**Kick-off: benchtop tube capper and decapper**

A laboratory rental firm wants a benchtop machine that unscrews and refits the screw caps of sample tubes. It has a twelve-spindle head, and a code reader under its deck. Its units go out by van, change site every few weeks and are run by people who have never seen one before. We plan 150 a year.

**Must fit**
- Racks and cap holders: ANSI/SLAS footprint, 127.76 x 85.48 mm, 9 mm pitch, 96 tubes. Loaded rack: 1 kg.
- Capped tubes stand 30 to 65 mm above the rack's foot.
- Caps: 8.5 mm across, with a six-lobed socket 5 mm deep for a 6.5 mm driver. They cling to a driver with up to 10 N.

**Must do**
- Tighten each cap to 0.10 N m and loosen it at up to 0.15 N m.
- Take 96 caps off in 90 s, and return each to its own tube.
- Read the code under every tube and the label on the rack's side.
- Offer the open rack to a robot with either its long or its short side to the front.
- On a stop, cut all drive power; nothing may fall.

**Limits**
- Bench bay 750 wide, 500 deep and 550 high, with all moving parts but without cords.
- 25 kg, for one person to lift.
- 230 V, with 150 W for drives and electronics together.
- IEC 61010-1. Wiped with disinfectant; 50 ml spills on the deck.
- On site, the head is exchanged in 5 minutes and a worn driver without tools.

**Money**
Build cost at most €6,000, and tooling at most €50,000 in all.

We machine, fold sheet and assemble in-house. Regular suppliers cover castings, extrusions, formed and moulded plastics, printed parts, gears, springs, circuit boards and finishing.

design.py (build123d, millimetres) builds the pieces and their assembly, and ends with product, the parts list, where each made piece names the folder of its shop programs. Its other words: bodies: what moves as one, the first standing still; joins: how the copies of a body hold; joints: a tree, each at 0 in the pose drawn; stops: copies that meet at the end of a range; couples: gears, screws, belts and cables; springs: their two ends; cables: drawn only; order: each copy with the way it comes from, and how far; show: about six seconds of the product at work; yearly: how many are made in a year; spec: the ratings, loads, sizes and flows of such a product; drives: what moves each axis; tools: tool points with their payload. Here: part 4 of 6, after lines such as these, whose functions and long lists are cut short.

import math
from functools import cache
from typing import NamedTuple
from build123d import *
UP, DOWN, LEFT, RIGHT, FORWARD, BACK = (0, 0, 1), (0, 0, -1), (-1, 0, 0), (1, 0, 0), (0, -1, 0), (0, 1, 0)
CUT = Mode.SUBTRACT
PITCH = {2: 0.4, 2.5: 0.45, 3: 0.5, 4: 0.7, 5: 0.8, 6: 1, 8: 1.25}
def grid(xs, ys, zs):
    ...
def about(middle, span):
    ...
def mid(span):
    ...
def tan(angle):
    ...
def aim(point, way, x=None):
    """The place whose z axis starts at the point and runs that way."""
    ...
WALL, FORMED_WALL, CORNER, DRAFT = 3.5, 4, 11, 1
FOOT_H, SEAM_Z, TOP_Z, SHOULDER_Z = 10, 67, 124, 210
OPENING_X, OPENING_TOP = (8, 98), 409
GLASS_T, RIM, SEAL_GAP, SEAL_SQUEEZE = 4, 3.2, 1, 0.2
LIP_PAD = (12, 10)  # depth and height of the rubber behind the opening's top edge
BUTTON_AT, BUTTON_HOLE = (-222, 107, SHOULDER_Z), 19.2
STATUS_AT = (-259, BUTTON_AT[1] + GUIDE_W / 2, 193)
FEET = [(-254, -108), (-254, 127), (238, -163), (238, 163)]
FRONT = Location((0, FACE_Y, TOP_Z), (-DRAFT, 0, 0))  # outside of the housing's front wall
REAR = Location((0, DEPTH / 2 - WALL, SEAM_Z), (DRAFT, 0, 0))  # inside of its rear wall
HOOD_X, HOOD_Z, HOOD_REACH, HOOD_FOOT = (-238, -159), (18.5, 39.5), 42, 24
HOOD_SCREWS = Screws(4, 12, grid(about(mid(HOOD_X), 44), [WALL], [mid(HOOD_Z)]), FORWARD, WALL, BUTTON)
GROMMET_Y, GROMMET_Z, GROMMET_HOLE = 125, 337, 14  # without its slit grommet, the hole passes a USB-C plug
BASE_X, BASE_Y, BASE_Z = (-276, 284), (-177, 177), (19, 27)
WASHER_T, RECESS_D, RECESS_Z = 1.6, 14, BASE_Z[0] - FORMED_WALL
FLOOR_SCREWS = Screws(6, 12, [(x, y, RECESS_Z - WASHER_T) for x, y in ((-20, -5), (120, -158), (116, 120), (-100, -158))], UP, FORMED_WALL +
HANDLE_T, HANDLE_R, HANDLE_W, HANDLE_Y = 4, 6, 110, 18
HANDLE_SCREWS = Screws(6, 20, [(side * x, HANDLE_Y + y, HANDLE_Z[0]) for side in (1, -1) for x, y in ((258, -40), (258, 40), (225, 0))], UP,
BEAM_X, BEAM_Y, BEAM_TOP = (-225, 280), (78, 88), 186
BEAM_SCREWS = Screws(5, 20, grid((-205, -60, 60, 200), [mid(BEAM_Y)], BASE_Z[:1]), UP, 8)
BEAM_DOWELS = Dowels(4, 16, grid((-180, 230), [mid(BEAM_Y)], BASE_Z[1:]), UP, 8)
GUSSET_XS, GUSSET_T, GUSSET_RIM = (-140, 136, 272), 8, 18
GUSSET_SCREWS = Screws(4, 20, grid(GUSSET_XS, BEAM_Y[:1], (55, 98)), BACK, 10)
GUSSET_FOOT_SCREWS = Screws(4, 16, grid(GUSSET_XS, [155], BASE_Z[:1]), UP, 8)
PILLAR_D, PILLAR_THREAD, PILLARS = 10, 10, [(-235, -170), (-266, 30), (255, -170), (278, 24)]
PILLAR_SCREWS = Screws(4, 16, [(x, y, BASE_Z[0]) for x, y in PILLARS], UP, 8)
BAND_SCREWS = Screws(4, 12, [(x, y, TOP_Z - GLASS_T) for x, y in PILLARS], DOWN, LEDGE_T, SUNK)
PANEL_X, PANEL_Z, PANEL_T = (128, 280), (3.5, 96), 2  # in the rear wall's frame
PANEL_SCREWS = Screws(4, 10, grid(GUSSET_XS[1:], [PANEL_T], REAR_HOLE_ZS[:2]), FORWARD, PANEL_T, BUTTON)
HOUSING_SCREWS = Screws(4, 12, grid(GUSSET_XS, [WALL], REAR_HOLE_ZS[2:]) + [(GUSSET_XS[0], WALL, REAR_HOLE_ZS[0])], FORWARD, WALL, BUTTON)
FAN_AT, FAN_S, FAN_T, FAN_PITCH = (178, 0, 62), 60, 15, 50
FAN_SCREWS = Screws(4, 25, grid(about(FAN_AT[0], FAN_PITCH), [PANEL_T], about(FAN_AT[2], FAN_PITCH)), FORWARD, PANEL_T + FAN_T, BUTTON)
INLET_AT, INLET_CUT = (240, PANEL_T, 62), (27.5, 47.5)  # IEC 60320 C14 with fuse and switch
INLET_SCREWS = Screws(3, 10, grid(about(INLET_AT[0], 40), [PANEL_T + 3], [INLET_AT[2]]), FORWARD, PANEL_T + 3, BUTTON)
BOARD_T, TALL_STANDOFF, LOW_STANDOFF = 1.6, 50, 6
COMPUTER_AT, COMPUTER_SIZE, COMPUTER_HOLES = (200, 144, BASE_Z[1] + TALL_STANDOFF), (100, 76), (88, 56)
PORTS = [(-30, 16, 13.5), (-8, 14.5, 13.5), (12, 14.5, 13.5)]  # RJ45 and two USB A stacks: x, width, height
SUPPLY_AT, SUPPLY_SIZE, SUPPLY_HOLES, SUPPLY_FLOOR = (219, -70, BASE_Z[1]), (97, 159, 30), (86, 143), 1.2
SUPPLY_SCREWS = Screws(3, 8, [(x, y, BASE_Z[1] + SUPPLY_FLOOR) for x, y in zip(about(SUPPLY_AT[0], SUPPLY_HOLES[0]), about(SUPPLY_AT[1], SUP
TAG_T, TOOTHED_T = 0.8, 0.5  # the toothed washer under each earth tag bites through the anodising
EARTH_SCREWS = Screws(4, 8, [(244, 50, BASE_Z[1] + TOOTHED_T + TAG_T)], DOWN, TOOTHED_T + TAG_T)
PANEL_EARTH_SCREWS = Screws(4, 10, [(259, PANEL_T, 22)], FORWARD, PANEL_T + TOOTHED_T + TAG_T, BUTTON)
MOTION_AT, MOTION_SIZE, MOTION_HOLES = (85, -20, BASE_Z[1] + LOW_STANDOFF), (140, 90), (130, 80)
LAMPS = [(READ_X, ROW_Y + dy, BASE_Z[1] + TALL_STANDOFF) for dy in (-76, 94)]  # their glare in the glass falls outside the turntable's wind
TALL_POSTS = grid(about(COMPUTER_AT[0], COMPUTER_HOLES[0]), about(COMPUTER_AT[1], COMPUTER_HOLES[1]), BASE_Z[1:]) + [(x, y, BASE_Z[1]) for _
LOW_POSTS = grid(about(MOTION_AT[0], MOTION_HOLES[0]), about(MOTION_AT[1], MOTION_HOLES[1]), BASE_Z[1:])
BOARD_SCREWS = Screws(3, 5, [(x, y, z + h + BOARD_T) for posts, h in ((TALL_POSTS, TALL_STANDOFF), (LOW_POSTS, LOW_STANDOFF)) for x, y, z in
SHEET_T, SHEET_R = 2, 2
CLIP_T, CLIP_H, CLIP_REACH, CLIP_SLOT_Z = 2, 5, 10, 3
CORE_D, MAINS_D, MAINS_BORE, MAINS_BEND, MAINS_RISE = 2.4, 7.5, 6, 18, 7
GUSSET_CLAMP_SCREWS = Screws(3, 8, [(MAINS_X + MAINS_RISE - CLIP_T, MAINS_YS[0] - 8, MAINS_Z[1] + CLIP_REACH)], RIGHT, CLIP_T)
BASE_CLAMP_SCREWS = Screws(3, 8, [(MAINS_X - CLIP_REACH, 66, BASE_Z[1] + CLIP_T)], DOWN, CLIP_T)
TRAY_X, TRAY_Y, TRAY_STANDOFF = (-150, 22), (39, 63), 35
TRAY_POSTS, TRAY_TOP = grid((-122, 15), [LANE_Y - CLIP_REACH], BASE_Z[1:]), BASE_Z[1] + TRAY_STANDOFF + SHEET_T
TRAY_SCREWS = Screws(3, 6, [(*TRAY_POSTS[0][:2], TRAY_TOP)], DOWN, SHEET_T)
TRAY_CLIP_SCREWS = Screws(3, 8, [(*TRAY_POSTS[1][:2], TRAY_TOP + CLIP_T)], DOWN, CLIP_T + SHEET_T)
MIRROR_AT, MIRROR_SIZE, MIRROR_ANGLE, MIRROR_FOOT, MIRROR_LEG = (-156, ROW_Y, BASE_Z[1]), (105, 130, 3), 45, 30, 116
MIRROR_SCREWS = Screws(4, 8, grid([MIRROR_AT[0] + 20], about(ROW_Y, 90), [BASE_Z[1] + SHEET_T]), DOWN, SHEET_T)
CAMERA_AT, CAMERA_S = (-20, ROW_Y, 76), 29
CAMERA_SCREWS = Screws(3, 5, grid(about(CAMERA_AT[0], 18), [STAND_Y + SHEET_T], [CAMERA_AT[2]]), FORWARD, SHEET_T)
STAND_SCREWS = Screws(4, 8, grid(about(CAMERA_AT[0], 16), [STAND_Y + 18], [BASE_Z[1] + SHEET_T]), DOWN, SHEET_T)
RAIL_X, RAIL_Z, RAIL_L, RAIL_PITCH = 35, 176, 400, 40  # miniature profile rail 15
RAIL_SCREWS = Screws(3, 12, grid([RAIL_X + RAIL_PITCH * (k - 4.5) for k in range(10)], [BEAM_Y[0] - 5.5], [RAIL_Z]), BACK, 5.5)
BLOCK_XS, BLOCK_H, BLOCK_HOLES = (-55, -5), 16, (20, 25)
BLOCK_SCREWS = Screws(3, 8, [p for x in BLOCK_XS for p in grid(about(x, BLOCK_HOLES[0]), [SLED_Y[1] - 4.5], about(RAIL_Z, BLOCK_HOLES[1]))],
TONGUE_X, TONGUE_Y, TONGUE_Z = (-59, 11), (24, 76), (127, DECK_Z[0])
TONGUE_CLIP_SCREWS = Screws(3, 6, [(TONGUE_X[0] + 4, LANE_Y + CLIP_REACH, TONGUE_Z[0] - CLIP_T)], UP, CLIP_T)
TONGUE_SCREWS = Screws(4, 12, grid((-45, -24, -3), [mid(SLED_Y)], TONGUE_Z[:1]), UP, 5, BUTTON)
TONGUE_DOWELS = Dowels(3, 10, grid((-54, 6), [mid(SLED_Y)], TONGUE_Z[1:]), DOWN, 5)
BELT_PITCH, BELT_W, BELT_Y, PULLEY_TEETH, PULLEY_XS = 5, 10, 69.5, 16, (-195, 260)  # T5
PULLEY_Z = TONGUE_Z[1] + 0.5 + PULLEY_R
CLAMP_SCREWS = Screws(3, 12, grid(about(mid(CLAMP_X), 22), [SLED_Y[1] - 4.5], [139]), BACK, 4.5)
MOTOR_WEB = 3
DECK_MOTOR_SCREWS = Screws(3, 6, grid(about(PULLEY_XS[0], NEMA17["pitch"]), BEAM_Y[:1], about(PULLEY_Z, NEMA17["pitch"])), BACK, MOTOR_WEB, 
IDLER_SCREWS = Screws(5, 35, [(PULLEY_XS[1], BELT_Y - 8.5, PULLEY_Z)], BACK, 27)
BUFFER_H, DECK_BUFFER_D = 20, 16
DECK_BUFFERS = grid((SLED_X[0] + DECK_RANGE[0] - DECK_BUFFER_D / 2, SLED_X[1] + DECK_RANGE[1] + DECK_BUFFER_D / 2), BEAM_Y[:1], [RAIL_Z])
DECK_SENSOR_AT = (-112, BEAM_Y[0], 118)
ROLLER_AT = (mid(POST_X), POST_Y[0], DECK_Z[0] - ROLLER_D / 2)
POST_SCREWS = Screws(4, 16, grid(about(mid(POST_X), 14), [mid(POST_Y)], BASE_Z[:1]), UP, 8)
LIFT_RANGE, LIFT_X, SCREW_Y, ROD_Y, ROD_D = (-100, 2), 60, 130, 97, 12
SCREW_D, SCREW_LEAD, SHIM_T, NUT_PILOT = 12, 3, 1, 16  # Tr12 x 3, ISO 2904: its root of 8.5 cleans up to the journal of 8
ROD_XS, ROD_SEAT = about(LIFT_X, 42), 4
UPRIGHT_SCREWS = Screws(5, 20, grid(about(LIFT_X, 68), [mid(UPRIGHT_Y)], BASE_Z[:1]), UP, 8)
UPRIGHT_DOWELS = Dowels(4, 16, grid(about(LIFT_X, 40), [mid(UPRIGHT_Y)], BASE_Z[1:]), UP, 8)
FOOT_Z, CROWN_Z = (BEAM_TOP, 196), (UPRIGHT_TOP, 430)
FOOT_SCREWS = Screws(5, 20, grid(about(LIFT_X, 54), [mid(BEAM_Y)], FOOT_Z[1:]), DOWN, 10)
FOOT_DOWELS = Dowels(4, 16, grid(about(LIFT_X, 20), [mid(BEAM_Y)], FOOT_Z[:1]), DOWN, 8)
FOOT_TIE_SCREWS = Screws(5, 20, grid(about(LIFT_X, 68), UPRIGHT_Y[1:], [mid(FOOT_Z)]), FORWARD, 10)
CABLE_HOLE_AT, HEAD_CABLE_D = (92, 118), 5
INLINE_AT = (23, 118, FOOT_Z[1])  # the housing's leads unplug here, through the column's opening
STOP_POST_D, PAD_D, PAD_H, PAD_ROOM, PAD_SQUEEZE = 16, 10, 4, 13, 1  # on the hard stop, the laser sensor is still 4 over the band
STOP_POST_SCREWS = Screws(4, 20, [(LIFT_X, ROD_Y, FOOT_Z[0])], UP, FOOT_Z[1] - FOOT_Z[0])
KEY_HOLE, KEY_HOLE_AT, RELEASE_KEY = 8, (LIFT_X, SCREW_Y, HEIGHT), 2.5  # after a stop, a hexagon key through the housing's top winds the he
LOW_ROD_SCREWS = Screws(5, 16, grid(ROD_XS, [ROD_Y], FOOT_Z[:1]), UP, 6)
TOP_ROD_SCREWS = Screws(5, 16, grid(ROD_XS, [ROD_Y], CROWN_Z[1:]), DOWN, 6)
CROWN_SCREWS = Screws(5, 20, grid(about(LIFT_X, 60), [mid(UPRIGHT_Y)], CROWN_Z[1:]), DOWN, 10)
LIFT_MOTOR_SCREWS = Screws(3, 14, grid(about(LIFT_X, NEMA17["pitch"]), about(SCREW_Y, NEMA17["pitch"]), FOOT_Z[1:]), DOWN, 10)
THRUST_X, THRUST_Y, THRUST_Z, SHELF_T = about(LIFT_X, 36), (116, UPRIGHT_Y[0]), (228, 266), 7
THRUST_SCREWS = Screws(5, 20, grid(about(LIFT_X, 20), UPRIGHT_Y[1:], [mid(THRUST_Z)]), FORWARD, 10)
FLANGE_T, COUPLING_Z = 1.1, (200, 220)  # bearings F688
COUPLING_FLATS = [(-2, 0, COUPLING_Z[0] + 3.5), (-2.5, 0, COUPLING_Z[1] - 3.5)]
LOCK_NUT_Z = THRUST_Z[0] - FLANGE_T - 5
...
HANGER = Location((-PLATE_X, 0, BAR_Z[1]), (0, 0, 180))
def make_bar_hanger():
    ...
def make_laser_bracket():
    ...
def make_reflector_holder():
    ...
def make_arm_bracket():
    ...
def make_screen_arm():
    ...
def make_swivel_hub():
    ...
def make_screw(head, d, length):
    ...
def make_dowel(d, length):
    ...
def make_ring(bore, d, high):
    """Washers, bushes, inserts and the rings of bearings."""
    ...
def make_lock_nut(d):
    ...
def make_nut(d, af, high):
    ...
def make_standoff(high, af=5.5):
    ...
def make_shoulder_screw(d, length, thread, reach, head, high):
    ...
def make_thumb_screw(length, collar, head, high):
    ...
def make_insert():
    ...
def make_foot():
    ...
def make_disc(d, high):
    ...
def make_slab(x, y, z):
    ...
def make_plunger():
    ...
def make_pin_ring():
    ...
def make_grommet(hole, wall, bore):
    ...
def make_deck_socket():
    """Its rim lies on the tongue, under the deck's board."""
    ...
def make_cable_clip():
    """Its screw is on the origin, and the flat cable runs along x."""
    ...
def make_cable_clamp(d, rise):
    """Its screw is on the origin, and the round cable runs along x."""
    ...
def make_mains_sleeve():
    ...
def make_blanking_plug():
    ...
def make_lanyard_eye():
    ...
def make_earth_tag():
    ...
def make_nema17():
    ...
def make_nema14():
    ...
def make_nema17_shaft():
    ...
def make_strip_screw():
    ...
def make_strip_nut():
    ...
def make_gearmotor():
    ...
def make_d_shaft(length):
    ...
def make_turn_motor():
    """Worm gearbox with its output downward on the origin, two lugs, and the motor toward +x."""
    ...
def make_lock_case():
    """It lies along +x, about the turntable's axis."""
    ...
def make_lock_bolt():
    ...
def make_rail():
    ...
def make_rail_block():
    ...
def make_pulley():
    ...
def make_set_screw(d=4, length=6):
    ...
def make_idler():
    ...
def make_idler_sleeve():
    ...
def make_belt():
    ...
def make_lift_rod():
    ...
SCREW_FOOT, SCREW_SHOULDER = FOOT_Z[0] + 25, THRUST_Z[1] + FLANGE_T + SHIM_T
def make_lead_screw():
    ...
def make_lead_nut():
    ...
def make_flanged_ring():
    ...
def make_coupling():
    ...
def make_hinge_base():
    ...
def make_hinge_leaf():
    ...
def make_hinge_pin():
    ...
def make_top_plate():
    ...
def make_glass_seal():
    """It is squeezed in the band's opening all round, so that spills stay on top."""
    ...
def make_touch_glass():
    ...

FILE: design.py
def make_display():
    face = SCREEN_Y[0] + BEZEL_T
    with BuildPart() as display:
        block(about(0, PICTURE[0]), (SCREEN_Y[0], face), about(mid(SCREEN_Z), PICTURE[1]))
        block(about(0, DISPLAY_SIZE[0]), (face, DISPLAY_BACK), about(mid(SCREEN_Z), DISPLAY_SIZE[2]))
        holes(DISPLAY_SCREWS.d, DISPLAY_MOUTHS, FORWARD, DISPLAY_THREAD)
        block(about(0, 70), (DISPLAY_BACK, face + 12), about(SCREEN_PORT_Z, 40))
        block(about(0, SCREEN_PORT_S), (face + 12, SCREEN_Y[1]), about(SCREEN_PORT_Z, SCREEN_PORT_S), 2, Axis.Y)
        for _, y, z in SCREEN_PLUGS:
            block(about(0, USB_SHELL[0]), (y - USB_SHELL[2], y), about(z, USB_SHELL[1]), 1.15, Axis.Y, CUT)
    return display.part


def make_usb_plug():
    with BuildPart() as plug:
        block(about(0, USB_SHELL[0]), about(0, USB_SHELL[1]), (-USB_SHELL[2], 0), 1.15)
        block(about(0, USB_GRIP[0]), about(0, USB_GRIP[1]), (0, USB_GRIP[2] - 9), 1.9)
        rounds(6, [(0, 0, USB_GRIP[2] - 9)], UP, 9, end_d=4.5)
    return plug.part


def make_inline_socket():
    with BuildPart() as socket:
        block(about(0, 10), (0, 16), (0, 8))
        block(about(0, 8), (0, 8), (1, 7), 1, Axis.Y, CUT)
    return socket.part


def make_inline_plug():
    with BuildPart() as plug:
        block(about(0, 10), (-14, 0), (0.5, 8), 1, Axis.Y)
        block(about(0, 8), (0, 8), (1, 7), 1, Axis.Y)
    return plug.part


def make_camera():
    """Looks toward -x."""
    with BuildPart() as camera:
        block(about(0, 30), about(0, CAMERA_S), about(0, CAMERA_S), 2, Axis.X)
        rounds(26, [(-15, 0, 0)], LEFT, 10)
        rounds(30, [(-25, 0, 0)], LEFT, 26)
        holes(24, [(-51, 0, 0)], RIGHT, 3)
        holes(3, [(x - CAMERA_AT[0], CAMERA_S / 2, 0) for x, _, _ in CAMERA_SCREWS.seats], FORWARD, 4)
    return camera.part


def make_supply():
    x, y, top = about(0, SUPPLY_SIZE[0]), about(0, SUPPLY_SIZE[1]), SUPPLY_SIZE[2]
    fixings = moved(SUPPLY_SCREWS, Pos(*SUPPLY_AT).inverse())
    with BuildPart() as supply:
        block(x, y, (0, top))
        block(x, (y[1] - 17, y[1]), (16, top), mode=CUT)
        for u, v, _ in fixings.seats:
            block(about(u, 11), about(v, 16), (SUPPLY_FLOOR, top), mode=CUT)
        for k in range(-3, 4):  # L, N, earth, two minus, two plus
            block(about(9.5 * k, 7.5), (y[1] - 12, y[1]), (9, 16), mode=CUT)
        block(about(0, 72), (y[1] - 17, y[1]), (16, 17.5))  # terminal cover
        for k in range(-6, 5):
            block(about(0, 70), about(11 * k, 4), (top - 1, top), mode=CUT)
        clear(fixings)
    return supply.part


def make_inlet():
    """Flange on z = 0, the cord plugs in from +z; socket, fuse drawer and rocker lie along y."""
    with BuildPart() as inlet:
        block(about(0, 31), about(0, 51.5), (0, 3), 2)
        block(about(0, 50), about(0, 10), (0, 3), 4.5)
        block(about(0, 27), about(0, 47), (-24, 0), 2)
        block(about(0, 24.5), about(-13.5, 16.5), (-14, 3), 2, mode=CUT)
        for x, y in ((-7, -15.5), (7, -15.5), (0, -11.5)):
            block(about(x, 2), about(y, 4), (-14, 0))
        block(about(0, 22), about(0.3, 7), (3, 3.6))
        block(about(0, 18), about(14, 12), (3, 6))
        for x in (-8, 0, 8):
            block(about(x, 4.8), about(0, 0.8), (-32, -24))
        holes(3.4, grid(about(0, 40), [0], [0]), UP, 3)
    return inlet.part


def make_fan_frame():
    with BuildPart() as frame:
        block(about(0, FAN_S), about(0, FAN_S), (0, FAN_T), 4)
        holes(57, [(0, 0, 0)], UP, FAN_T)
        rounds(29, [(0, 0, 0)], UP, 2.4)
        block(about(0, 58), about(0, 3), (0, 2.4))
        block(about(0, 3), about(0, 58), (0, 2.4))
        holes(4.3, grid(about(0, FAN_PITCH), about(0, FAN_PITCH), [0]), UP, FAN_T)
    return frame.part


def make_fan_rotor():
    with BuildPart() as rotor:
        rounds(29, [(0, 0, 2.4)], UP, FAN_T - 3)
        with Locations(*[Rot(0, 0, 360 * k / 7) * Location((20, 0, 8.6), (40, 0, 0)) for k in range(7)]):
            Box(14, 13, 1)
    return rotor.part


def make_computer():
    edge = REAR.position.Y + 1 - COMPUTER_AT[1]
    with BuildPart() as computer:
        add(board(COMPUTER_SIZE, [(x, y) for x in about(0, COMPUTER_HOLES[0]) for y in about(0, COMPUTER_HOLES[1])]))
        for x, w, h in PORTS:
            block(about(x, w), (edge - 20, edge), (BOARD_T, BOARD_T + h))
            block(about(x, w - 3), (edge - 12, edge), (BOARD_T + 2, BOARD_T + h - 2), mode=CUT)
        block(about(0, 40), about(-4, 36), (BOARD_T, 5))
        for k in range(-3, 4):
            block(about(6 * k, 1.5), about(-4, 36), (5, 14))
        block(about(0, 70), (-37, -30), (BOARD_T, 9))  # sockets for supply, screen, camera and motion board
    return computer.part


def make_button():
    with BuildPart() as button:
        spin([(0, -30), (8.5, -30), (8.5, -16), (9.5, -16), (9.5, 0), (11, 0), (11, 1.2), (10.2, 2), (8.4, 2), (8.4, 1.5), (7.3, 1.5), (7.3, 2.3), (0, 2.3)])
        for x in (-4.75, 0, 4.75):
            block(about(x, 0.5), about(0, 2.8), (-37, -30))
    return button.part


def make_home_sensor(looks):
    """The deck's looks up at the tongue, the lift's forward at the nut plate."""
    with BuildPart() as sensor:
        block(about(0, 24), (-9, 0), about(0, 12), 1.5, Axis.Y)
        holes(5, [(0, -4.5, 6) if looks == UP else (0, -9, 0)], against(looks), 0.6)  # lens
        clear(SENSOR_SCREWS._replace(seats=grid(about(0, 16), [-5], [0])), 4)
    return sensor.part


def make_laser():
    with BuildPart() as laser:
        block(LASER_X, LASER_Y, LASER_Z, 3, Axis.X)
        fillet(laser.edges().filter_by(Plane.YZ), 1)
        rounds(7, [(mid(LASER_X), mid(LASER_Y), LASER_Z[1])], UP, 8)  # cable gland
        holes(7, [(mid(LASER_X), LASER_Y[1], REFLECTOR_Z)], FORWARD, 0.6)  # lens
        clear(LASER_SCREWS)
    return laser.part


def d_shell(z, width, length, grow=0, mode=Mode.ADD):
    """The D of a D-sub, its ends leaning by 10 degrees."""
    w, wide, narrow, r = width / 2 + grow, length / 2 + grow, length / 2 + grow - (width + 2 * grow) * tan(10), 2.5 + grow
    extrude(plane_at("z", z[0]) * outline((-w, -wide, r), (w, -narrow, r), (w, narrow, r), (-w, wide, r)), z[1] - z[0], dir=UP, mode=mode)


def connector(male):
    """One half of the head's blind-mating connector, flange on z = 0; the plug's shell goes 5.5 over the socket, which is the live half."""
    face = DSUB_FLANGE[2]
    with BuildPart() as half:
        block(about(0, DSUB_FLANGE[0]), about(0, DSUB_FLANGE[1]), (0, face), 1)
        block(about(0, DSUB_BODY[0]), about(0, DSUB_BODY[1]), (-DSUB_BODY[2], 0), 3)
        if male:
            d_shell((face, face + DSUB_NOSE[2] - 0.1), *DSUB_NOSE[:2], 0.75)
            d_shell((face, face + DSUB_NOSE[2]), *DSUB_NOSE[:2], 0.25, CUT)
        else:
            d_shell((face, face + DSUB_NOSE[2]), *DSUB_NOSE[:2])
        holes(3.1, grid([0], about(0, PLUG_PITCH), [0]), UP, face)
    return half.part


def make_plug():
    return connector(True)


def make_socket():
    return connector(False)


# ---------------------------------------------------------------- assembly
SCREWS = {
    "Floor screw": FLOOR_SCREWS, "Handle screw": HANDLE_SCREWS, "Beam screw": BEAM_SCREWS, "Gusset screw": GUSSET_SCREWS, "Gusset foot screw": GUSSET_FOOT_SCREWS, "Pillar screw": PILLAR_SCREWS,
    "Band screw": BAND_SCREWS, "Panel screw": moved(PANEL_SCREWS, REAR), "Housing screw": moved(HOUSING_SCREWS, REAR), "Hood screw": moved(HOOD_SCREWS, FRONT),
    "Fan screw": moved(FAN_SCREWS, REAR), "Inlet screw": moved(INLET_SCREWS, REAR), "Supply screw": SUPPLY_SCREWS, "Earth screw": EARTH_SCREWS, "Board screw": BOARD_SCREWS,
    "Panel earth screw": moved(PANEL_EARTH_SCREWS, REAR), "Tray screw": TRAY_SCREWS, "Clip screw": TRAY_CLIP_SCREWS, "Tongue clip screw": TONGUE_CLIP_SCREWS,
    "Mirror screw": MIRROR_SCREWS, "Camera screw": CAMERA_SCREWS, "Stand screw": STAND_SCREWS, "Rail screw": RAIL_SCREWS, "Deck motor screw": DECK_MOTOR_SCREWS,
    "Idler screw": IDLER_SCREWS, "Post screw": POST_SCREWS, "Sensor screw": SENSOR_SCREWS, "Upright screw": UPRIGHT_SCREWS, "Lift foot screw": FOOT_SCREWS,
    "Tie screw": FOOT_TIE_SCREWS, "Lower rod screw": LOW_ROD_SCREWS, "Upper rod screw": TOP_ROD_SCREWS, "Crown screw": CROWN_SCREWS, "Lift motor screw": LIFT_MOTOR_SCREWS,
    "Thrust screw": THRUST_SCREWS, "Arm bracket screw": ARM_BRACKET_SCREWS, "Arm screw": ARM_SCREWS,
    "Block screw": BLOCK_SCREWS, "Tongue screw": TONGUE_SCREWS, "Clamp screw": CLAMP_SCREWS, "Deck screw": moved(DECK_SCREWS, DECK),
    "Turn motor screw": moved(TURN_MOTOR_SCREWS, DECK), "Lock screw": moved(LOCK_SCREWS, DECK), "Gear screw": moved(GEAR_SCREWS, DECK), "Locator screw": moved(LOCATOR_SCREWS, DECK),
    "Nut plate screw": NUT_PLATE_SCREWS, "Lift nut screw": NUT_SCREWS, "Mount screw": NOSE_SCREWS, "Shaft screw": SHAFT_SCREWS, "Socket screw": SOCKET_SCREWS, "Shield screw": SHIELD_SCREWS,
    "Lanyard screw": LANYARD_SCREWS, "Hinge screw": moved(HINGE_SCREWS, SCREEN), "Shell screw": moved(SHELL_SCREWS, SCREEN), "Display screw": moved(DISPLAY_SCREWS, SCREEN),
    "Gusset clamp screw": GUSSET_CLAMP_SCREWS, "Base clamp screw": BASE_CLAMP_SCREWS, "Upright clamp screw": UPRIGHT_CLAMP_SCREWS, "Shield clamp screw": SHIELD_CLAMP_SCREWS,
    "Cable guide screw": LANE_SCREWS, "Stop post screw": STOP_POST_SCREWS, "Deck board screw": moved(DECK_BOARD_SCREWS, DECK),
    **{name: moved(screws, HEAD) for name, screws in {
        "Rear end screw": REAR_END_SCREWS, "Front end screw": FRONT_END_SCREWS, "Gearmotor screw": GEARMOTOR_SCREWS, "Strip motor screw": STRIP_MOTOR_SCREWS,
        "Strip nut screw": STRIP_NUT_SCREWS, "Stripper screw": STRIPPER_SCREWS, "Plug screw": PLUG_SCREWS, "Carrier screw": CARRIER_SCREWS, "Head board screw": HEAD_BOARD_SCREWS,
        "Left cover screw": LEFT_COVER_SCREWS, "Right cover screw": RIGHT_COVER_SCREWS, "Clevis screw": CLEVIS_SCREWS, "Hanger screw": HANGER_SCREWS, "Bar post screw": BAR_POST_SCREWS,
        "Tip screw": TIP_SCREWS, "Bar screw": BAR_SCREWS, "Laser screw": LASER_SCREWS, "Laser bracket screw": BRACKET_SCREWS, "Reflector screw": REFLECTOR_SCREWS}.items()}}

DOWELS = {
    "Beam dowel": BEAM_DOWELS, "Upright dowel": UPRIGHT_DOWELS, "Lift foot dowel": FOOT_DOWELS, "Tongue dowel": TONGUE_DOWELS, "Deck dowel": moved(DECK_DOWELS, DECK),
    "Gear dowel": moved(GEAR_DOWELS, DECK), "Turn stop": moved(STOP_DOWELS, DECK), "Mount dowel": NOSE_DOWELS, "Clocking dowel": CLOCK_DOWELS,
    "Shaft key": SHAFT_KEYS, "Collar key": moved(COLLAR_KEYS, HEAD),
    "Rear end dowel": moved(REAR_END_DOWELS, HEAD), "Front end dowel": moved(FRONT_END_DOWELS, HEAD), "Rear guide dowel": moved(REAR_GUIDES, HEAD), "Front guide dowel": moved(FRONT_GUIDES, HEAD),
    "Bar dowel": moved(BAR_DOWELS, HEAD), "Laser bracket dowel": moved(BRACKET_DOWELS, HEAD), "Swivel stop": HUB_DOWELS}


def screws(name):
    s = SCREWS[name]
    return [aim(p, against(s.way)) * make_screw(s.head, s.d, s.length) for p in s.seats]


def dowels(name):
    s = DOWELS[name]
    return [aim(p, against(s.way)) * make_dowel(s.d, s.length) for p in along(s.seats, s.way, s.deep)]


def at(shape, points, way=UP, frame=Location(), x=None):
    return [frame * aim(p, way, x) * shape for p in points]


LABEL_MIRROR = FRONT * aim((mid(HOOD_X), -(HOOD_REACH + HOOD_FOOT) / 2, mid(HOOD_Z) - 0.5), (0, HOOD_Z[0] - HOOD_Z[1] + 1, HOOD_FOOT - HOOD_REACH), RIGHT)
LIP = FRONT * Pos(mid(OPENING_X), WALL + LIP_PAD[0] / 2, OPENING_TOP - TOP_Z + 0.3)
MIRROR = Pos(*MIRROR_AT) * Rot(0, MIRROR_ANGLE, 0) * Pos(-MIRROR_LEG / 2 - 4, 0, SHEET_T)
EARTH_STUDS = [aim((*EARTH_SCREWS.seats[0][:2], BASE_Z[1]), UP, FORWARD), REAR * aim(along(PANEL_EARTH_SCREWS.seats, FORWARD, PANEL_T)[0], FORWARD, LEFT)]
FAN = REAR * aim(FAN_AT, FORWARD, RIGHT)
DECK_MOTOR = aim((PULLEY_XS[0], BEAM_Y[0] + MOTOR_WEB, PULLEY_Z), FORWARD, RIGHT)
PULLEY, IDLER = (aim((x, BELT_Y, PULLEY_Z), FORWARD, RIGHT) for x in PULLEY_XS)
LIFT_MOTOR = aim((LIFT_X, SCREW_Y, FOOT_Z[0]), UP, BACK)
LIFT_AXIS = Pos(LIFT_X, SCREW_Y, 0)
THRUST_SEATS = [LIFT_AXIS * aim((0, 0, z), way) for z, way in zip(THRUST_Z, (DOWN, UP))]
PIN = Pos(SHAFT_X, PIN_Y, SHAFT_Z - SHAFT_D / 2 + 0.15)
PIN_RING = PIN * Pos(0, 0, PIN_EYE) * Rot(0, 135, 0) * Pos(PIN_RING_R - 0.4, 0, 0)
LANYARD_EYE = aim((NOSE_X[0], *LANYARD_SCREWS.seats[0][1:]), LEFT, FORWARD)
CLIPS = [aim((*TRAY_POSTS[1][:2], TRAY_TOP), UP, RIGHT), aim((*TONGUE_CLIP_SCREWS.seats[0][:2], TONGUE_Z[0]), DOWN, RIGHT)]
MAINS_CLAMPS = [aim(along(s.seats, s.way, CLIP_T)[0], against(s.way), x) for s, x in ((GUSSET_CLAMP_SCREWS, BACK), (BASE_CLAMP_SCREWS, FORWARD))]
LOOP_CLAMPS = [aim(along(s.seats, s.way, CLIP_T)[0], against(s.way), x) for s, x in ((UPRIGHT_CLAMP_SCREWS, DOWN), (SHIELD_CLAMP_SCREWS, UP))]
PINION_PHASE = PINION_ANGLE + 180 + (PINION_ANGLE * GEAR_TEETH / 360 - 0.5) % 1 * 360 / PINION_TEETH
PINION = DECK * Pos(*PINION_AT[:2], GEAR_Z[0]) * Rot(0, 0, PINION_PHASE)
STRIP_MOTOR = HEAD * aim((STRIP_X, 0, MOTOR_PLATE_Z[1]), DOWN, RIGHT)
BEARING_SEATS = grid([0], ROW, (LOWER_Z[0], UPPER_Z[1] - BEARING_W))
PINION_RISE, GEARMOTOR_SHAFT = 0.3, 12.5
HEAD_BOARD = HEAD * aim((CARRIER_X[1] + LOW_STANDOFF, 0, HEAD_BOARD_Z), RIGHT, BACK)
MOTOR_SHAFTS = [HEAD * Pos(x, y, GEARMOTOR_Z - GEARMOTOR_SHAFT) * Rot(0, 0, 180 / SPUR_TEETH + 180 * (k % 2)) for k, (x, y) in enumerate(BANKS)]
EITHER_WAY = [Location(), Pos(0, 0, SPUR_L) * Rot(180, 0, 0)] * (SPINDLES // 2)
SPINDLE_GEARS = [HEAD * Pos(0, y, UPPER_Z[1]) * way for y, way in zip(ROW, EITHER_WAY)]
MOTOR_GEARS = [shaft * Pos(0, 0, UPPER_Z[1] + PINION_RISE - GEARMOTOR_Z + GEARMOTOR_SHAFT) * way for shaft, way in zip(MOTOR_SHAFTS, EITHER_WAY)]


if __name__ == "__main__":
    spur_gear, gear_screw, gear_shaft = make_spur_gear(), make_set_screw(2, 2), make_d_shaft(GEARMOTOR_SHAFT)
    nema17, nema17_shaft = make_nema17(), make_nema17_shaft()
    assembly = Compound(children=[
        make_tub(),  # Tub-1
        make_front_band(),  # Front band-1
        make_glass_ledge(),  # Glass ledge-1
        make_rear_housing(),  # Rear housing-1
        LIP * make_slab(OPENING_X[1] - OPENING_X[0], *LIP_PAD),  # Lip pad-1
        Pos(*KEY_HOLE_AT) * make_blanking_plug(),  # Blanking plug-1
        Pos(0, BUTTON_AT[1], 0) * make_light_guide(),  # Light guide-1
        aim(STATUS_AT, BACK) * make_slab(5, 5, 3),  # Status lamp-1
        FRONT * make_mirror_hood(),  # Mirror hood-1
        LABEL_MIRROR * make_slab(HOOD_X[1] - HOOD_X[0] - 4, 24, 1),  # Label mirror-1
        Pos(0, 0, TOP_Z - GLASS_T) * make_top_plate(),  # Top plate-1
        Pos(0, 0, TOP_Z - GLASS_T) * make_glass_seal(),  # Glass seal-1
        *at(make_foot(), [(x, y, FOOT_H) for x, y in FEET]),  # Foot
        *at(make_ring(6.4, 12, BASE_Z[0] - FOOT_H - FORMED_WALL), [(x, y, FOOT_H + FORMED_WALL) for x, y in FEET]),  # Foot spacer
        *at(make_ring(6.4, 12, WASHER_T), FLOOR_SCREWS.seats),  # Floor washer
        *[Pos(0, HANDLE_Y, 0) * Rot(0, 0, turn) * make_handle() for turn in (0, 180)],  # Handle
        *at(make_ring(6.4, 12, BASE_Z[0] - FOOT_H - FORMED_WALL), [(x, y, FOOT_H + FORMED_WALL) for x, y, _ in HANDLE_SCREWS.seats]),  # Handle spacer
        Pos(*BUTTON_AT) * make_button(),  # Stop button-1
        Pos(*BUTTON_AT) * Pos(0, 0, -WALL - 3) * make_nut(19, 22, 3),  # Button nut-1
        GROMMET * make_grommet(GROMMET_HOLE, WALL, 10),  # Grommet-1
        make_base_plate(),  # Base plate-1
        make_beam(),  # Beam-1
        *at(make_gusset(), grid(GUSSET_XS, [0], [0])),  # Gusset
        *at(make_pillar(), [(x, y, BASE_Z[1]) for x, y in PILLARS]),  # Pillar
        REAR * make_rear_panel(),  # Rear panel-1
        FAN * make_fan_frame(),  # Fan frame-1
        FAN * make_fan_rotor(),  # Fan rotor-1
        *at(make_lock_nut(4), along(FAN_SCREWS.seats, FORWARD, FAN_SCREWS.grip), FORWARD, REAR),  # Fan nut
        REAR * aim(INLET_AT, BACK, LEFT) * make_inlet(),  # Mains inlet-1
        *at(make_lock_nut(3), along(INLET_SCREWS.seats, FORWARD, INLET_SCREWS.grip), FORWARD, REAR),  # Inlet nut
        Pos(*SUPPLY_AT) * make_supply(),  # Power supply-1
        make_mains_sleeve(),  # Mains sleeve-1
        *[place * make_cable_clamp(MAINS_D, MAINS_RISE) for place in MAINS_CLAMPS],  # Mains clamp
        *[stud * make_ring(4.3, 8, TOOTHED_T) for stud in EARTH_STUDS],  # Toothed washer
        *[stud * Pos(0, 0, TOOTHED_T) * make_earth_tag() for stud in EARTH_STUDS],  # Earth tag
        EARTH_STUDS[1] * Pos(0, 0, TOOTHED_T + TAG_T) * make_lock_nut(4),  # Earth nut-1
        *at(make_standoff(TRAY_STANDOFF), TRAY_POSTS),  # Tray standoff
        make_cable_tray(),  # Cable tray-1
        *[place * make_cable_clip() for place in CLIPS],  # Cable clip
        *at(make_standoff(TALL_STANDOFF), TALL_POSTS),  # Tall standoff
        *at(make_standoff(LOW_STANDOFF), LOW_POSTS),  # Low standoff
        Pos(*COMPUTER_AT) * make_computer(),  # Computer-1
        Pos(*MOTION_AT) * make_motion_board(),  # Motion board-1
        *at(make_lamp_board(), LAMPS),  # Lamp board
        Pos(*MIRROR_AT) * make_mirror_bracket(),  # Mirror bracket-1
        MIRROR * make_slab(*MIRROR_SIZE),  # Reader mirror-1
        STAND * make_camera_stand(),  # Camera stand-1
        Pos(*CAMERA_AT) * make_camera(),  # Camera-1
        aim((RAIL_X, BEAM_Y[0], RAIL_Z), FORWARD, RIGHT) * make_rail(),  # Deck rail-1
        *at(make_rail_block(), grid(BLOCK_XS, BEAM_Y[:1], [RAIL_Z]), FORWARD, x=RIGHT),  # Rail block
        DECK_MOTOR * nema17,  # Deck motor-1
        DECK_MOTOR * nema17_shaft,  # Deck motor shaft-1
        PULLEY * make_pulley(),  # Pulley-1
        PULLEY * aim((0, 8, 10), BACK) * make_set_screw(),  # Pulley set screw-1
        IDLER * make_idler(),  # Idler-1
        IDLER * make_idler_sleeve(),  # Idler sleeve-1
        aim((PULLEY_XS[1], BEAM_Y[1], PULLEY_Z), BACK) * make_lock_nut(5),  # Idler nut-1
        PULLEY * make_belt(),  # Belt-1
        *at(make_ring(6.4, 12, WASHER_T), DECK_BUFFERS, FORWARD),  # Buffer washer
        *at(make_ring(8, DECK_BUFFER_D, BUFFER_H), along(DECK_BUFFERS, FORWARD, WASHER_T), FORWARD),  # Deck buffer
        *at(make_shoulder_screw(8, BUFFER_H, 6, 11, 13, 5.5), along(DECK_BUFFERS, FORWARD, WASHER_T), FORWARD),  # Buffer screw
        Pos(*DECK_SENSOR_AT) * make_home_sensor(UP),  # Deck sensor-1
        Pos(*LIFT_SENSOR_AT) * make_home_sensor(FORWARD),  # Lift sensor-1
        make_roller_post(),  # Roller post-1
        make_trough(),  # Trough-1
        aim(ROLLER_AT, FORWARD) * Pos(0, 0, 0.1) * make_roller(),  # Roller-1
        aim(ROLLER_AT, FORWARD) * make_shoulder_screw(6, 10, 5, 9.5, 10, 4.5),  # Roller axle-1
        make_deck_sled(),  # Deck sled-1
        make_deck_tongue(),  # Deck tongue-1
        make_deck_socket(),  # Deck socket-1
        make_belt_clamp(),  # Belt clamp-1
        DECK * make_deck(),  # Deck-1
        DECK * make_slide_ring(),  # Slide ring-1
        DECK * make_turntable(),  # Turntable-1
        DECK * make_ring_gear(),  # Ring gear-1
        *at(make_disc(4, 2), along(MAGNETS, DOWN, 2), UP, DECK),  # Magnet
        DECK * DECK_BOARD * make_deck_board(),  # Deck board-1
        DECK * LOCK * make_lock_case(),  # Turn lock-1
        DECK * LOCK * aim((0, 0, BOLT_Z), RIGHT) * make_lock_bolt(),  # Lock bolt-1
        DECK * Pos(*PINION_AT) * make_turn_motor(),  # Turn motor-1
        PINION * make_d_shaft(PINION_AT[2] - GEAR_Z[0]),  # Turn motor shaft-1
        PINION * make_turn_pinion(),  # Turn pinion-1
        DECK * make_left_locator(),  # Left locator-1
        DECK * make_right_locator(),  # Right locator-1
        *at(make_plunger(), REAR_PLUNGERS, FORWARD, DECK),  # Rear plunger
        *at(make_plunger(), SIDE_PLUNGERS, LEFT, DECK),  # Side plunger
        make_upright(),  # Upright-1
        make_lift_foot(),  # Lift foot-1
        Pos(*CABLE_HOLE_AT, FOOT_Z[1]) * make_grommet(GROMMET_HOLE, FOOT_Z[1] - FOOT_Z[0], HEAD_CABLE_D),  # Cable relief-1
        LANE * make_cable_guide(),  # Cable guide-1
        *[place * make_cable_clamp(HEAD_CABLE_D, LOOP_RISE) for place in LOOP_CLAMPS],  # Loop clamp
        Pos(*INLINE_AT) * make_inline_socket(),  # Housing socket-1
        Pos(*INLINE_AT) * make_inline_plug(),  # Housing plug-1
        make_lift_crown(),  # Lift crown-1
        make_thrust_bracket(),  # Thrust bracket-1
        *at(make_lift_rod(), grid(ROD_XS, [ROD_Y], [FOOT_Z[1] - ROD_SEAT])),  # Lift rod
        LIFT_MOTOR * nema17,  # Lift motor-1
        LIFT_MOTOR * nema17_shaft,  # Lift motor shaft-1
        LIFT_AXIS * Pos(0, 0, COUPLING_Z[0]) * make_coupling(),  # Coupling-1
        *at(make_set_screw(), along(COUPLING_FLATS, LEFT, 6), LEFT, LIFT_AXIS),  # Coupling set screw
        LIFT_AXIS * make_lead_screw(),  # Lead screw-1
        LIFT_AXIS * Pos(0, 0, NUT_PLATE_Z[0]) * make_lead_nut(),  # Lead nut-1
        *[seat * make_flanged_ring() for seat in THRUST_SEATS],  # Thrust bearing outer
        *[seat * Pos(0, 0, FLANGE_T - 5) * make_ring(8, 10.6, 5) for seat in THRUST_SEATS],  # Thrust bearing inner
        *at(make_ring(8.1, 10.5, SHIM_T), grid([0], [0], (LOCK_NUT_Z + 4, SCREW_SHOULDER - SHIM_T)), UP, LIFT_AXIS),  # Shim
        LIFT_AXIS * Pos(0, 0, LOCK_NUT_Z) * make_nut(8, 13, 4),  # Lock nut-1
        LIFT_AXIS * Pos(0, 0, CROWN_Z[0]) * make_ring(8.5, 16, 5),  # Top bearing outer-1
        LIFT_AXIS * Pos(0, 0, CROWN_Z[0]) * make_ring(5, 8.5, 5),  # Top bearing inner-1
        Pos(LIFT_X, ROD_Y, 0) * make_stop_post(),  # Stop post-1
        Pos(LIFT_X, ROD_Y, PAD_Z) * make_disc(PAD_D, PAD_H),  # Lift buffer-1
        Pos(LIFT_X, ROD_Y, CROWN_Z[0] - PAD_H) * make_disc(PAD_D, PAD_H),  # Top bumper-1
        make_lift_carriage(),  # Lift carriage-1
        *at(make_ring(ROD_D + 0.04, BUSH_D, BUSH_L), grid(ROD_XS, [ROD_Y], (CARRIAGE_Z[0], CARRIAGE_Z[1] - BUSH_L))),  # Ball bush
        make_nut_plate(),  # Nut plate-1
        make_head_mount(),  # Head mount-1
        make_shield(),  # Shield-1
        aim(SHIELD_WAY_AT, RIGHT) * make_grommet(GROMMET_HOLE, SHIELD_T, 10),  # Shield grommet-1
        aim((SHAFT_X, SHAFT_Y[1], SHAFT_Z), FORWARD, RIGHT) * make_head_shaft(),  # Head shaft-1
        *at(make_standoff(PLUG_STANDOFF, SOCKET_POST_AF), SOCKET_POSTS, FORWARD, x=RIGHT),  # Plug standoff
        aim((SOCKET_X, NOSE_Y[0] - PLUG_STANDOFF, SOCKET_Z), FORWARD, RIGHT) * make_socket(),  # Head socket-1
        aim((SOCKET_X, GRIP_Y - 6, SOCKET_Z), BACK) * make_ring(HEAD_CABLE_D, PLUG_BORE, 12),  # Plug sleeve-1
        aim((NOSE_X[0], GRIP_Y, SOCKET_Z), LEFT) * make_set_screw(4, 4),  # Sleeve set screw-1
        PIN * make_safety_pin(),  # Safety pin-1
        PIN_RING * make_pin_ring(),  # Pin ring-1
        LANYARD_EYE * make_lanyard_eye(),  # Lanyard eye-1
        HEAD * make_lower_plate(),  # Lower plate-1
        HEAD * make_upper_plate(),  # Upper plate-1
        HEAD * make_motor_plate(),  # Motor plate-1
        HEAD * make_rear_end_plate(),  # Rear end plate-1
        HEAD * make_front_end_plate(),  # Front end plate-1
        HEAD * aim((SEAT_X, PLATE_L / 2, SEAT_Z), BACK, RIGHT) * make_head_collar(),  # Head collar-1
        HEAD * aim((PLUG_X, END_Y, PLUG_Z), BACK, RIGHT) * make_plug(),  # Head plug-1
        *at(make_ring(5.3, BEARING_D, BEARING_W), BEARING_SEATS, UP, HEAD),  # Spindle bearing outer
        *at(make_ring(SPINDLE_D, 5.2, BEARING_W), BEARING_SEATS, UP, HEAD),  # Spindle bearing inner
        *at(make_spindle(), grid([0], ROW, [0]), UP, HEAD),  # Spindle
        *at(make_spring_sleeve(), grid([0], ROW, [0]), UP, HEAD),  # Spring sleeve
        *at(make_bit_spring(), grid([0], ROW, SPRING_Z[:1]), UP, HEAD),  # Bit spring
        *at(make_bit(), grid([0], ROW, [0]), UP, HEAD),  # Bit
        *at(make_dowel(CROSS_PIN_D, CROSS_PIN_L), grid([-CROSS_PIN_L / 2], ROW, [CROSS_PIN_Z]), RIGHT, HEAD),  # Cross pin
        *[place * spur_gear for place in SPINDLE_GEARS],  # Spindle gear
        *[place * spur_gear for place in MOTOR_GEARS],  # Motor gear
        *[place * aim((HUB_R, 0, HUB_SCREW_Z), RIGHT) * gear_screw for place in SPINDLE_GEARS + MOTOR_GEARS],  # Gear set screw
        *at(make_gearmotor(), [(x, y, GEARMOTOR_Z) for x, y in BANKS], UP, HEAD),  # Gearmotor
        *[place * gear_shaft for place in MOTOR_SHAFTS],  # Gearmotor shaft
        STRIP_MOTOR * make_nema14(),  # Strip motor-1
        STRIP_MOTOR * make_strip_screw(),  # Strip screw-1
        HEAD * Pos(STRIP_X, 0, YOKE_Z[1]) * make_strip_nut(),  # Strip nut-1
        HEAD * make_stripper_yoke(),  # Stripper yoke-1
        HEAD * make_stripper_plate(),  # Stripper plate-1
        *at(make_stripper_rod(), grid([0], STRIP_ROD_YS, STRIPPER_Z[1:]), UP, HEAD),  # Stripper rod
        *at(make_dowel(YOKE_PIN_D, 8), [(0, y - 4, YOKE_PIN_Z) for y in STRIP_ROD_YS], BACK, HEAD),  # Yoke pin
        HEAD * aim((*STRIP_SENSOR_AT[:2], YOKE_Z[1] - 2), UP) * make_disc(4, 2),  # Yoke magnet-1
        HEAD * Pos(*STRIP_SENSOR_AT) * make_disc(STRIP_SENSOR[0] - 0.1, STRIP_SENSOR[1]),  # Strip sensor-1
        *at(make_ring(STRIP_ROD_D + 0.03, ROD_BUSH_D, ROD_BUSH_L), grid([0], STRIP_ROD_YS, ROD_BUSH_ZS), UP, HEAD),  # Rod bush
        HEAD * make_board_carrier(),  # Board carrier-1
        *at(make_standoff(LOW_STANDOFF), HEAD_POSTS, RIGHT, HEAD),  # Head standoff
        HEAD_BOARD * make_head_board(),  # Head board-1
        HEAD * make_left_head_cover(),  # Left head cover-1
        HEAD * make_right_head_cover(),  # Right head cover-1
        HEAD * make_clevis(),  # Clevis-1
        HEAD * Pos(SEAT_X, PIVOT_Y, SEAT_Z) * make_release_lever(),  # Release lever-1
        HEAD * aim((SEAT_X - 9, PIVOT_Y, SEAT_Z), RIGHT) * make_dowel(3, 18),  # Lever pin-1
        HEAD * make_sensor_bar(),  # Sensor bar-1
        HEAD * make_bar_tip(),  # Bar tip-1
        HEAD * make_bar_post(),  # Bar post-1
        HEAD * HANGER * make_bar_hanger(),  # Bar hanger-1

        HEAD * Pos(KNOB_X, 0, BAR_Z[1] + SHEET_T) * make_thumb_screw(10, 6, 16, 9.5),  # Bar knob-1
        HEAD * make_laser_bracket(),  # Laser bracket-1
        HEAD * make_laser(),  # Laser sensor-1
        HEAD * make_reflector_holder(),  # Reflector holder-1
        HEAD * aim((mid(REFLECTOR_X), BAR_Y[1], REFLECTOR_Z), FORWARD, RIGHT) * make_slab(12, 10, 1),  # Reflector-1
        make_arm_bracket(),  # Arm bracket-1
        make_screen_arm(),  # Screen arm-1
        Pos(*HUB_AT) * make_swivel_hub(),  # Swivel hub-1
        aim(HUB_AT, DOWN) * make_shoulder_screw(8, 12, 6, 11, 13, 5.5),  # Swivel pivot-1
        aim((HUB_AT[0], HUB_AT[1] + 16, KNOB_Z), BACK) * make_thumb_screw(12, 6, 16, 9.5),  # Swivel knob-1
        SCREEN * make_hinge_base(),  # Hinge base-1
        SCREEN * make_hinge_leaf(),  # Hinge leaf-1
        SCREEN * aim((0, 0, 0), RIGHT) * make_hinge_pin(),  # Hinge pin-1
        SCREEN * make_screen_shell(),  # Screen shell-1
        *at(make_usb_plug(), SCREEN_PLUGS, BACK, SCREEN, RIGHT),  # Screen plug
        *at(make_insert(), along(SHELL_SCREWS.seats, FORWARD, SHELL_SCREWS.grip), BACK, SCREEN),  # Shell insert
        SCREEN * make_touch_glass(),  # Touch glass-1
        SCREEN * make_display(),  # Display-1
        *screws("Floor screw"),  # Floor screw
        *screws("Handle screw"),  # Handle screw
        *screws("Beam screw"),  # Beam screw
        *screws("Gusset screw"),  # Gusset screw
        *screws("Gusset foot screw"),  # Gusset foot screw
        *screws("Pillar screw"),  # Pillar screw
        *screws("Band screw"),  # Band screw
        *screws("Panel screw"),  # Panel screw
        *screws("Housing screw"),  # Housing screw
        *screws("Hood screw"),  # Hood screw
        *screws("Fan screw"),  # Fan screw
        *screws("Inlet screw"),  # Inlet screw
        *screws("Supply screw"),  # Supply screw
        *screws("Earth screw"),  # Earth screw
        *screws("Board screw"),  # Board screw
        *screws("Panel earth screw"),  # Panel earth screw
        *screws("Tray screw"),  # Tray screw
        *screws("Clip screw"),  # Clip screw
        *screws("Tongue clip screw"),  # Tongue clip screw
        *screws("Mirror screw"),  # Mirror screw
        *screws("Camera screw"),  # Camera screw
        *screws("Stand screw"),  # Stand screw
        *screws("Rail screw"),  # Rail screw
        *screws("Deck motor screw"),  # Deck motor screw
        *screws("Idler screw"),  # Idler screw
        *screws("Post screw"),  # Post screw
        *screws("Sensor screw"),  # Sensor screw
        *screws("Upright screw"),  # Upright screw
        *screws("Lift foot screw"),  # Lift foot screw
        *screws("Tie screw"),  # Tie screw
        *screws("Lower rod screw"),  # Lower rod screw
        *screws("Upper rod screw"),  # Upper rod screw
        *screws("Crown screw"),  # Crown screw
        *screws("Lift motor screw"),  # Lift motor screw
        *screws("Thrust screw"),  # Thrust screw
        *screws("Arm bracket screw"),  # Arm bracket screw
        *screws("Arm screw"),  # Arm screw
        *screws("Block screw"),  # Block screw
        *screws("Tongue screw"),  # Tongue screw
        *screws("Clamp screw"),  # Clamp screw
        *screws("Deck screw"),  # Deck screw
        *screws("Turn motor screw"),  # Turn motor screw
        *screws("Lock screw"),  # Lock screw
        *screws("Gear screw"),  # Gear screw
        *screws("Locator screw"),  # Locator screw
        *screws("Nut plate screw"),  # Nut plate screw
        *screws("Lift nut screw"),  # Lift nut screw
        *screws("Mount screw"),  # Mount screw
        *screws("Shaft screw"),  # Shaft screw
        *screws("Plug screw"),  # Plug screw
        *screws("Shield screw"),  # Shield screw
        *screws("Lanyard screw"),  # Lanyard screw
        *screws("Hinge screw"),  # Hinge screw
        *screws("Shell screw"),  # Shell screw
        *screws("Display screw"),  # Display screw
        *screws("Gusset clamp screw"),  # Gusset clamp screw
        *screws("Base clamp screw"),  # Base clamp screw
        *screws("Upright clamp screw"),  # Upright clamp screw
        *screws("Shield clamp screw"),  # Shield clamp screw
        *screws("Cable guide screw"),  # Cable guide screw
        *screws("Stop post screw"),  # Stop post screw
        *screws("Deck board screw"),  # Deck board screw
        *screws("Rear end screw"),  # Rear end screw
        *screws("Front end screw"),  # Front end screw
        *screws("Gearmotor screw"),  # Gearmotor screw
        *screws("Strip motor screw"),  # Strip motor screw
        *screws("Strip nut screw"),  # Strip nut screw
        *screws("Stripper screw"),  # Stripper screw
        *screws("Socket screw"),  # Socket screw
        *screws("Carrier screw"),  # Carrier screw
        *screws("Head board screw"),  # Head board screw
        *screws("Left cover screw"),  # Left cover screw
        *screws("Right cover screw"),  # Right cover screw
        *screws("Clevis screw"),  # Clevis screw
        *screws("Hanger screw"),  # Hanger screw
        *screws("Bar post screw"),  # Bar post screw
        *screws("Tip screw"),  # Tip screw
        *screws("Bar screw"),  # Bar screw
        *screws("Laser screw"),  # Laser screw
        *screws("Laser bracket screw"),  # Laser bracket screw
        *screws("Reflector screw"),  # Reflector screw
        *dowels("Beam dowel"),  # Beam dowel
        *dowels("Upright dowel"),  # Upright dowel
        *dowels("Lift foot dowel"),  # Lift foot dowel
        *dowels("Tongue dowel"),  # Tongue dowel
        *dowels("Deck dowel"),  # Deck dowel
        *dowels("Gear dowel"),  # Gear dowel
        *dowels("Turn stop"),  # Turn stop
        *dowels("Mount dowel"),  # Mount dowel
        *dowels("Clocking dowel"),  # Clocking dowel
        *dowels("Shaft key"),  # Shaft key
        *dowels("Collar key"),  # Collar key
        *dowels("Rear end dowel"),  # Rear end dowel
        *dowels("Front end dowel"),  # Front end dowel
        *dowels("Rear guide dowel"),  # Rear guide dowel
        *dowels("Front guide dowel"),  # Front guide dowel
        *dowels("Bar dowel"),  # Bar dowel
        *dowels("Laser bracket dowel"),  # Laser bracket dowel
        *dowels("Swivel stop"),  # Swivel stop
    ])


# ---------------------------------------------------------------- product
ALUMINIUM, SHEET, STAINLESS, ACETAL = "aluminium 6061-T6", "aluminium 5052-H32", "stainless steel 303", "acetal (POM)"
COVER, BLACK, BRIGHT, STEEL, BLACKENED = "#e9e6dc paint", "#141416 anodised", "aluminium", "stainless steel", "blackened steel"
COUNTS = {**{name: len(s.seats) for name, s in {**SCREWS, **DOWELS}.items()},
          **dict.fromkeys(("Spindle", "Spring sleeve", "Bit spring", "Bit", "Cross pin", "Spindle gear", "Motor gear", "Gearmotor", "Gearmotor shaft"), SPINDLES),
          **dict.fromkeys(("Handle", "Lamp board", "Rail block", "Deck buffer", "Magnet", "Rear plunger", "Side plunger", "Lift rod", "Thrust bearing outer",
                           "Thrust bearing inner", "Coupling set screw", "Stripper rod", "Yoke pin", "Buffer screw", "Buffer washer", "Inlet nut", "Earth tag", "Toothed washer",
                           "Tray standoff", "Cable clip", "Shim", "Plug standoff", "Screen plug", "Mains clamp", "Loop clamp"), 2),
          **dict.fromkeys(("Foot", "Foot spacer", "Floor washer", "Pillar", "Fan nut", "Low standoff", "Ball bush", "Head standoff", "Shell insert", "Rod bush"), 4),
          "Handle spacer": len(HANDLE_SCREWS.seats), "Gear set screw": 2 * SPINDLES, "Gusset": len(GUSSET_XS), "Tall standoff": len(TALL_POSTS), "Spindle bearing outer": len(BEARING_SEATS), "Spindle bearing inner": len(BEARING_SEATS)}
CHANNELS = range(1, SPINDLES + 1)
LOWER_BEARINGS, UPPER_BEARINGS = ([2 * k - 1 + level for k in CHANNELS] for level in (0, 1))


def each(*names):
    """All copies of these pieces; a name with a number stands for itself."""
    return [copy for name in names for copy in ([name] if name[-1].isdigit() else [f"{name}-{k + 1}" for k in range(COUNTS.get(name, 1))])]


def some(name, numbers):
    return [f"{name}-{k}" for k in numbers]


def made(material, finish, *names, folder=None):
    return {name: {"folder": folder or name.lower().replace(" ", "_"), "material": material, "finish": finish} for name in names}


def bought(unit, material, finish, grams, *threads):
    return {"bought": unit, "material": material, "finish": finish, "grams": grams, "threads": [t for group in threads for t in group]}


def male(d, start, end, pitch=None):
    return [{"male": True, "d": d, "pitch": pitch or PITCH[d], "from": [0, 0, start], "to": [0, 0, end]}]


def female(d, mouths, way, depth, pitch=None):
    return [{"male": False, "d": d, "pitch": pitch or PITCH[d], "from": list(a), "to": list(b)} for a, b in zip(mouths, along(mouths, way, depth))]


def standoff(high, af=5.5):
    return bought(f"brass spacer M3 x {high}, male and female, {af} across flats", "brass", "nickel", round(0.0066 * af * af * high + 0.2, 1), male(3, 0, -6), female(3, [(0, 0, high)], DOWN, 4.5))


RAIL_UNIT = "profile rail and carriage miniature 15, standard, 400 long, 4.61 kN"
STEPPER = "NEMA stepper motor 17, 42 x 48, D shaft 5, 0.55 N m, 2 A, with encoder"
LIFT_SCREW = "lead screw Tr12 x 3, 215 long, machined ends, one with a hexagon socket, with flanged nut"
STRIP_UNIT = f"lead screw stepper motor 14, 35 x 36, 0.18 N m, Tr5 x 2, {STRIP_SCREW_L} long, 1 A, with encoder and flanged nut"
GEARMOTOR = "planetary gear motor 16 mm, 24 V 0.25 A, 64:1, 150 rpm, 0.2 N m, output in ball bearings for 70 N radial, with encoder"
TURN_MOTOR = "worm gear motor 12 x 10, 24 V 0.15 A, 100 rpm, 0.06 N m, with encoder"
TURN_LOCK = "locking solenoid 28 x 12 x 10, sprung bolt 3 with a tapered tip, stroke 3.5, 2 N, 24 V 0.1 A"
THRUST_BEARING, SPINDLE_BEARING = "flanged ball bearing F688, 8 x 16 x 5", "ball bearing MR84, 4 x 8 x 3"
IDLER_UNIT = "toothed idler T5, 16 teeth, 10 mm belt, ball bearings on a sleeve of bore 5"
HINGE, FAN_UNIT = "torque hinge 18 x 29, 1.2 N m, 50 degrees, for M3", "axial fan 60 x 60 x 15, 12 V, 28 m3/h"
TOUCH_SCREEN, CONNECTOR = "touch display 8.4 inch, 12 V 5 W, two USB-C sockets, with bonded cover glass and four M3 in its steel back", "blind-mate D-sub DE-9, floating insert, 5 A"
INLINE = "in-line connector, 6 poles, 3 A, keyed"
PLUNGER = bought("press-fit ball plunger 6 x 7, barbed, without collar, acetal, stroke 1.2, 3 to 6 N", "acetal", "white plastic", 0.3)
PIECES = {
    **made("ABS V0", COVER, "Tub", "Front band", "Glass ledge", "Left head cover", "Right head cover", "Screen shell"), **made("PA6 V0", COVER, "Rear housing"),
    **made("acrylic", "#16332a plastic", "Light guide"), **made("ABS V0", "white plastic", "Trough"),
    **made(ALUMINIUM, BRIGHT, "Base plate", "Gusset", "Pillar", "Roller post", "Belt clamp", "Lift crown", "Lift carriage", "Nut plate", "Head mount", "Lower plate", "Upper plate",
           "Motor plate", "Rear end plate", "Front end plate", "Head collar"),
    **made(ALUMINIUM, "#a8935c anodised", "Beam"),
    **made(ALUMINIUM, BLACK, "Mirror hood", "Deck sled", "Deck", "Turntable", "Upright", "Lift foot", "Thrust bracket", "Spring sleeve", "Clevis", "Sensor bar",
           "Bar tip", "Bar post", "Screen arm", "Swivel hub", "Stop post"),
    **made(SHEET, BRIGHT, "Rear panel", "Board carrier", "Cable tray"),
    **made(SHEET, BLACK, "Mirror bracket", "Camera stand", "Bar hanger", "Laser bracket", "Reflector holder", "Handle"),
    **made("stainless steel 304", STEEL, "Shield", "Cable guide", "Bit spring"),
    **made("stainless steel 304", BLACKENED, "Stripper plate"),
    **made(STAINLESS, STEEL, "Head shaft", "Safety pin", "Spindle", "Stripper yoke"),
    **made("stainless steel 420", BLACKENED, "Deck tongue"), **made("case-hardening steel 16MnCr5", BLACKENED, "Stripper rod"),
    **made("aluminium 7075-T6", BLACK, "Release lever", "Arm bracket"),
    **made("aluminium 7075-T6", "#8d9095 anodised", "Bit"),
    **made("brass C360", "brass", "Turn pinion"),
    **made("brass C360", "brass", "Spindle gear", "Motor gear", folder="spur_gear"),
    **made(ACETAL, "#141416 plastic", "Ring gear", "Left locator", "Right locator"),
    **made(ACETAL, "#d9c9a3 plastic", "Roller"),
    **made("PTFE", "#141416 plastic", "Slide ring"),
    **made("FR4", "green", "Motion board", "Head board", "Deck board", "Lamp board"),
    **{name: {"bought": f"{s.head} M{s.d}x{s.length}", "finish": BLACKENED if name == "Deck screw" else STEEL} for name, s in SCREWS.items()},
    **{name: {"bought": f"ISO2338 {s.d}x{s.length}", **({"finish": BLACKENED} if s.d == BAR_DOWELS.d else {})} for name, s in DOWELS.items()},
    **{name: {"bought": unit} for name, unit in {
        "Fan nut": "ISO10511 M4", "Inlet nut": "ISO10511 M3", "Earth nut": "ISO10511 M4", "Idler nut": "ISO7040 M5", "Lock nut": "ISO4035 M8", "Pulley set screw": "ISO4026 M4x6", "Coupling set screw": "ISO4026 M4x6",
        "Floor washer": "ISO7089 M6", "Buffer washer": "ISO7089 M6", "Gear set screw": "ISO4026 M2x2", "Lever pin": "ISO2338 3x18", "Cross pin": f"ISO2338 {CROSS_PIN_D}x{CROSS_PIN_L}", "Sleeve set screw": "ISO4026 M4x4",
        "Magnet": "MAGNET 4x2", "Yoke magnet": "MAGNET 4x2", "Top bearing outer": "BEARING 625", "Top bearing inner": "BEARING 625", "Shell insert": "INSERT M3x6"}.items()},
    "Top plate": bought("toughened glass 4 mm, cut to shape, black behind but for the reading window", "glass", "#0b0b0d plastic", 1190),
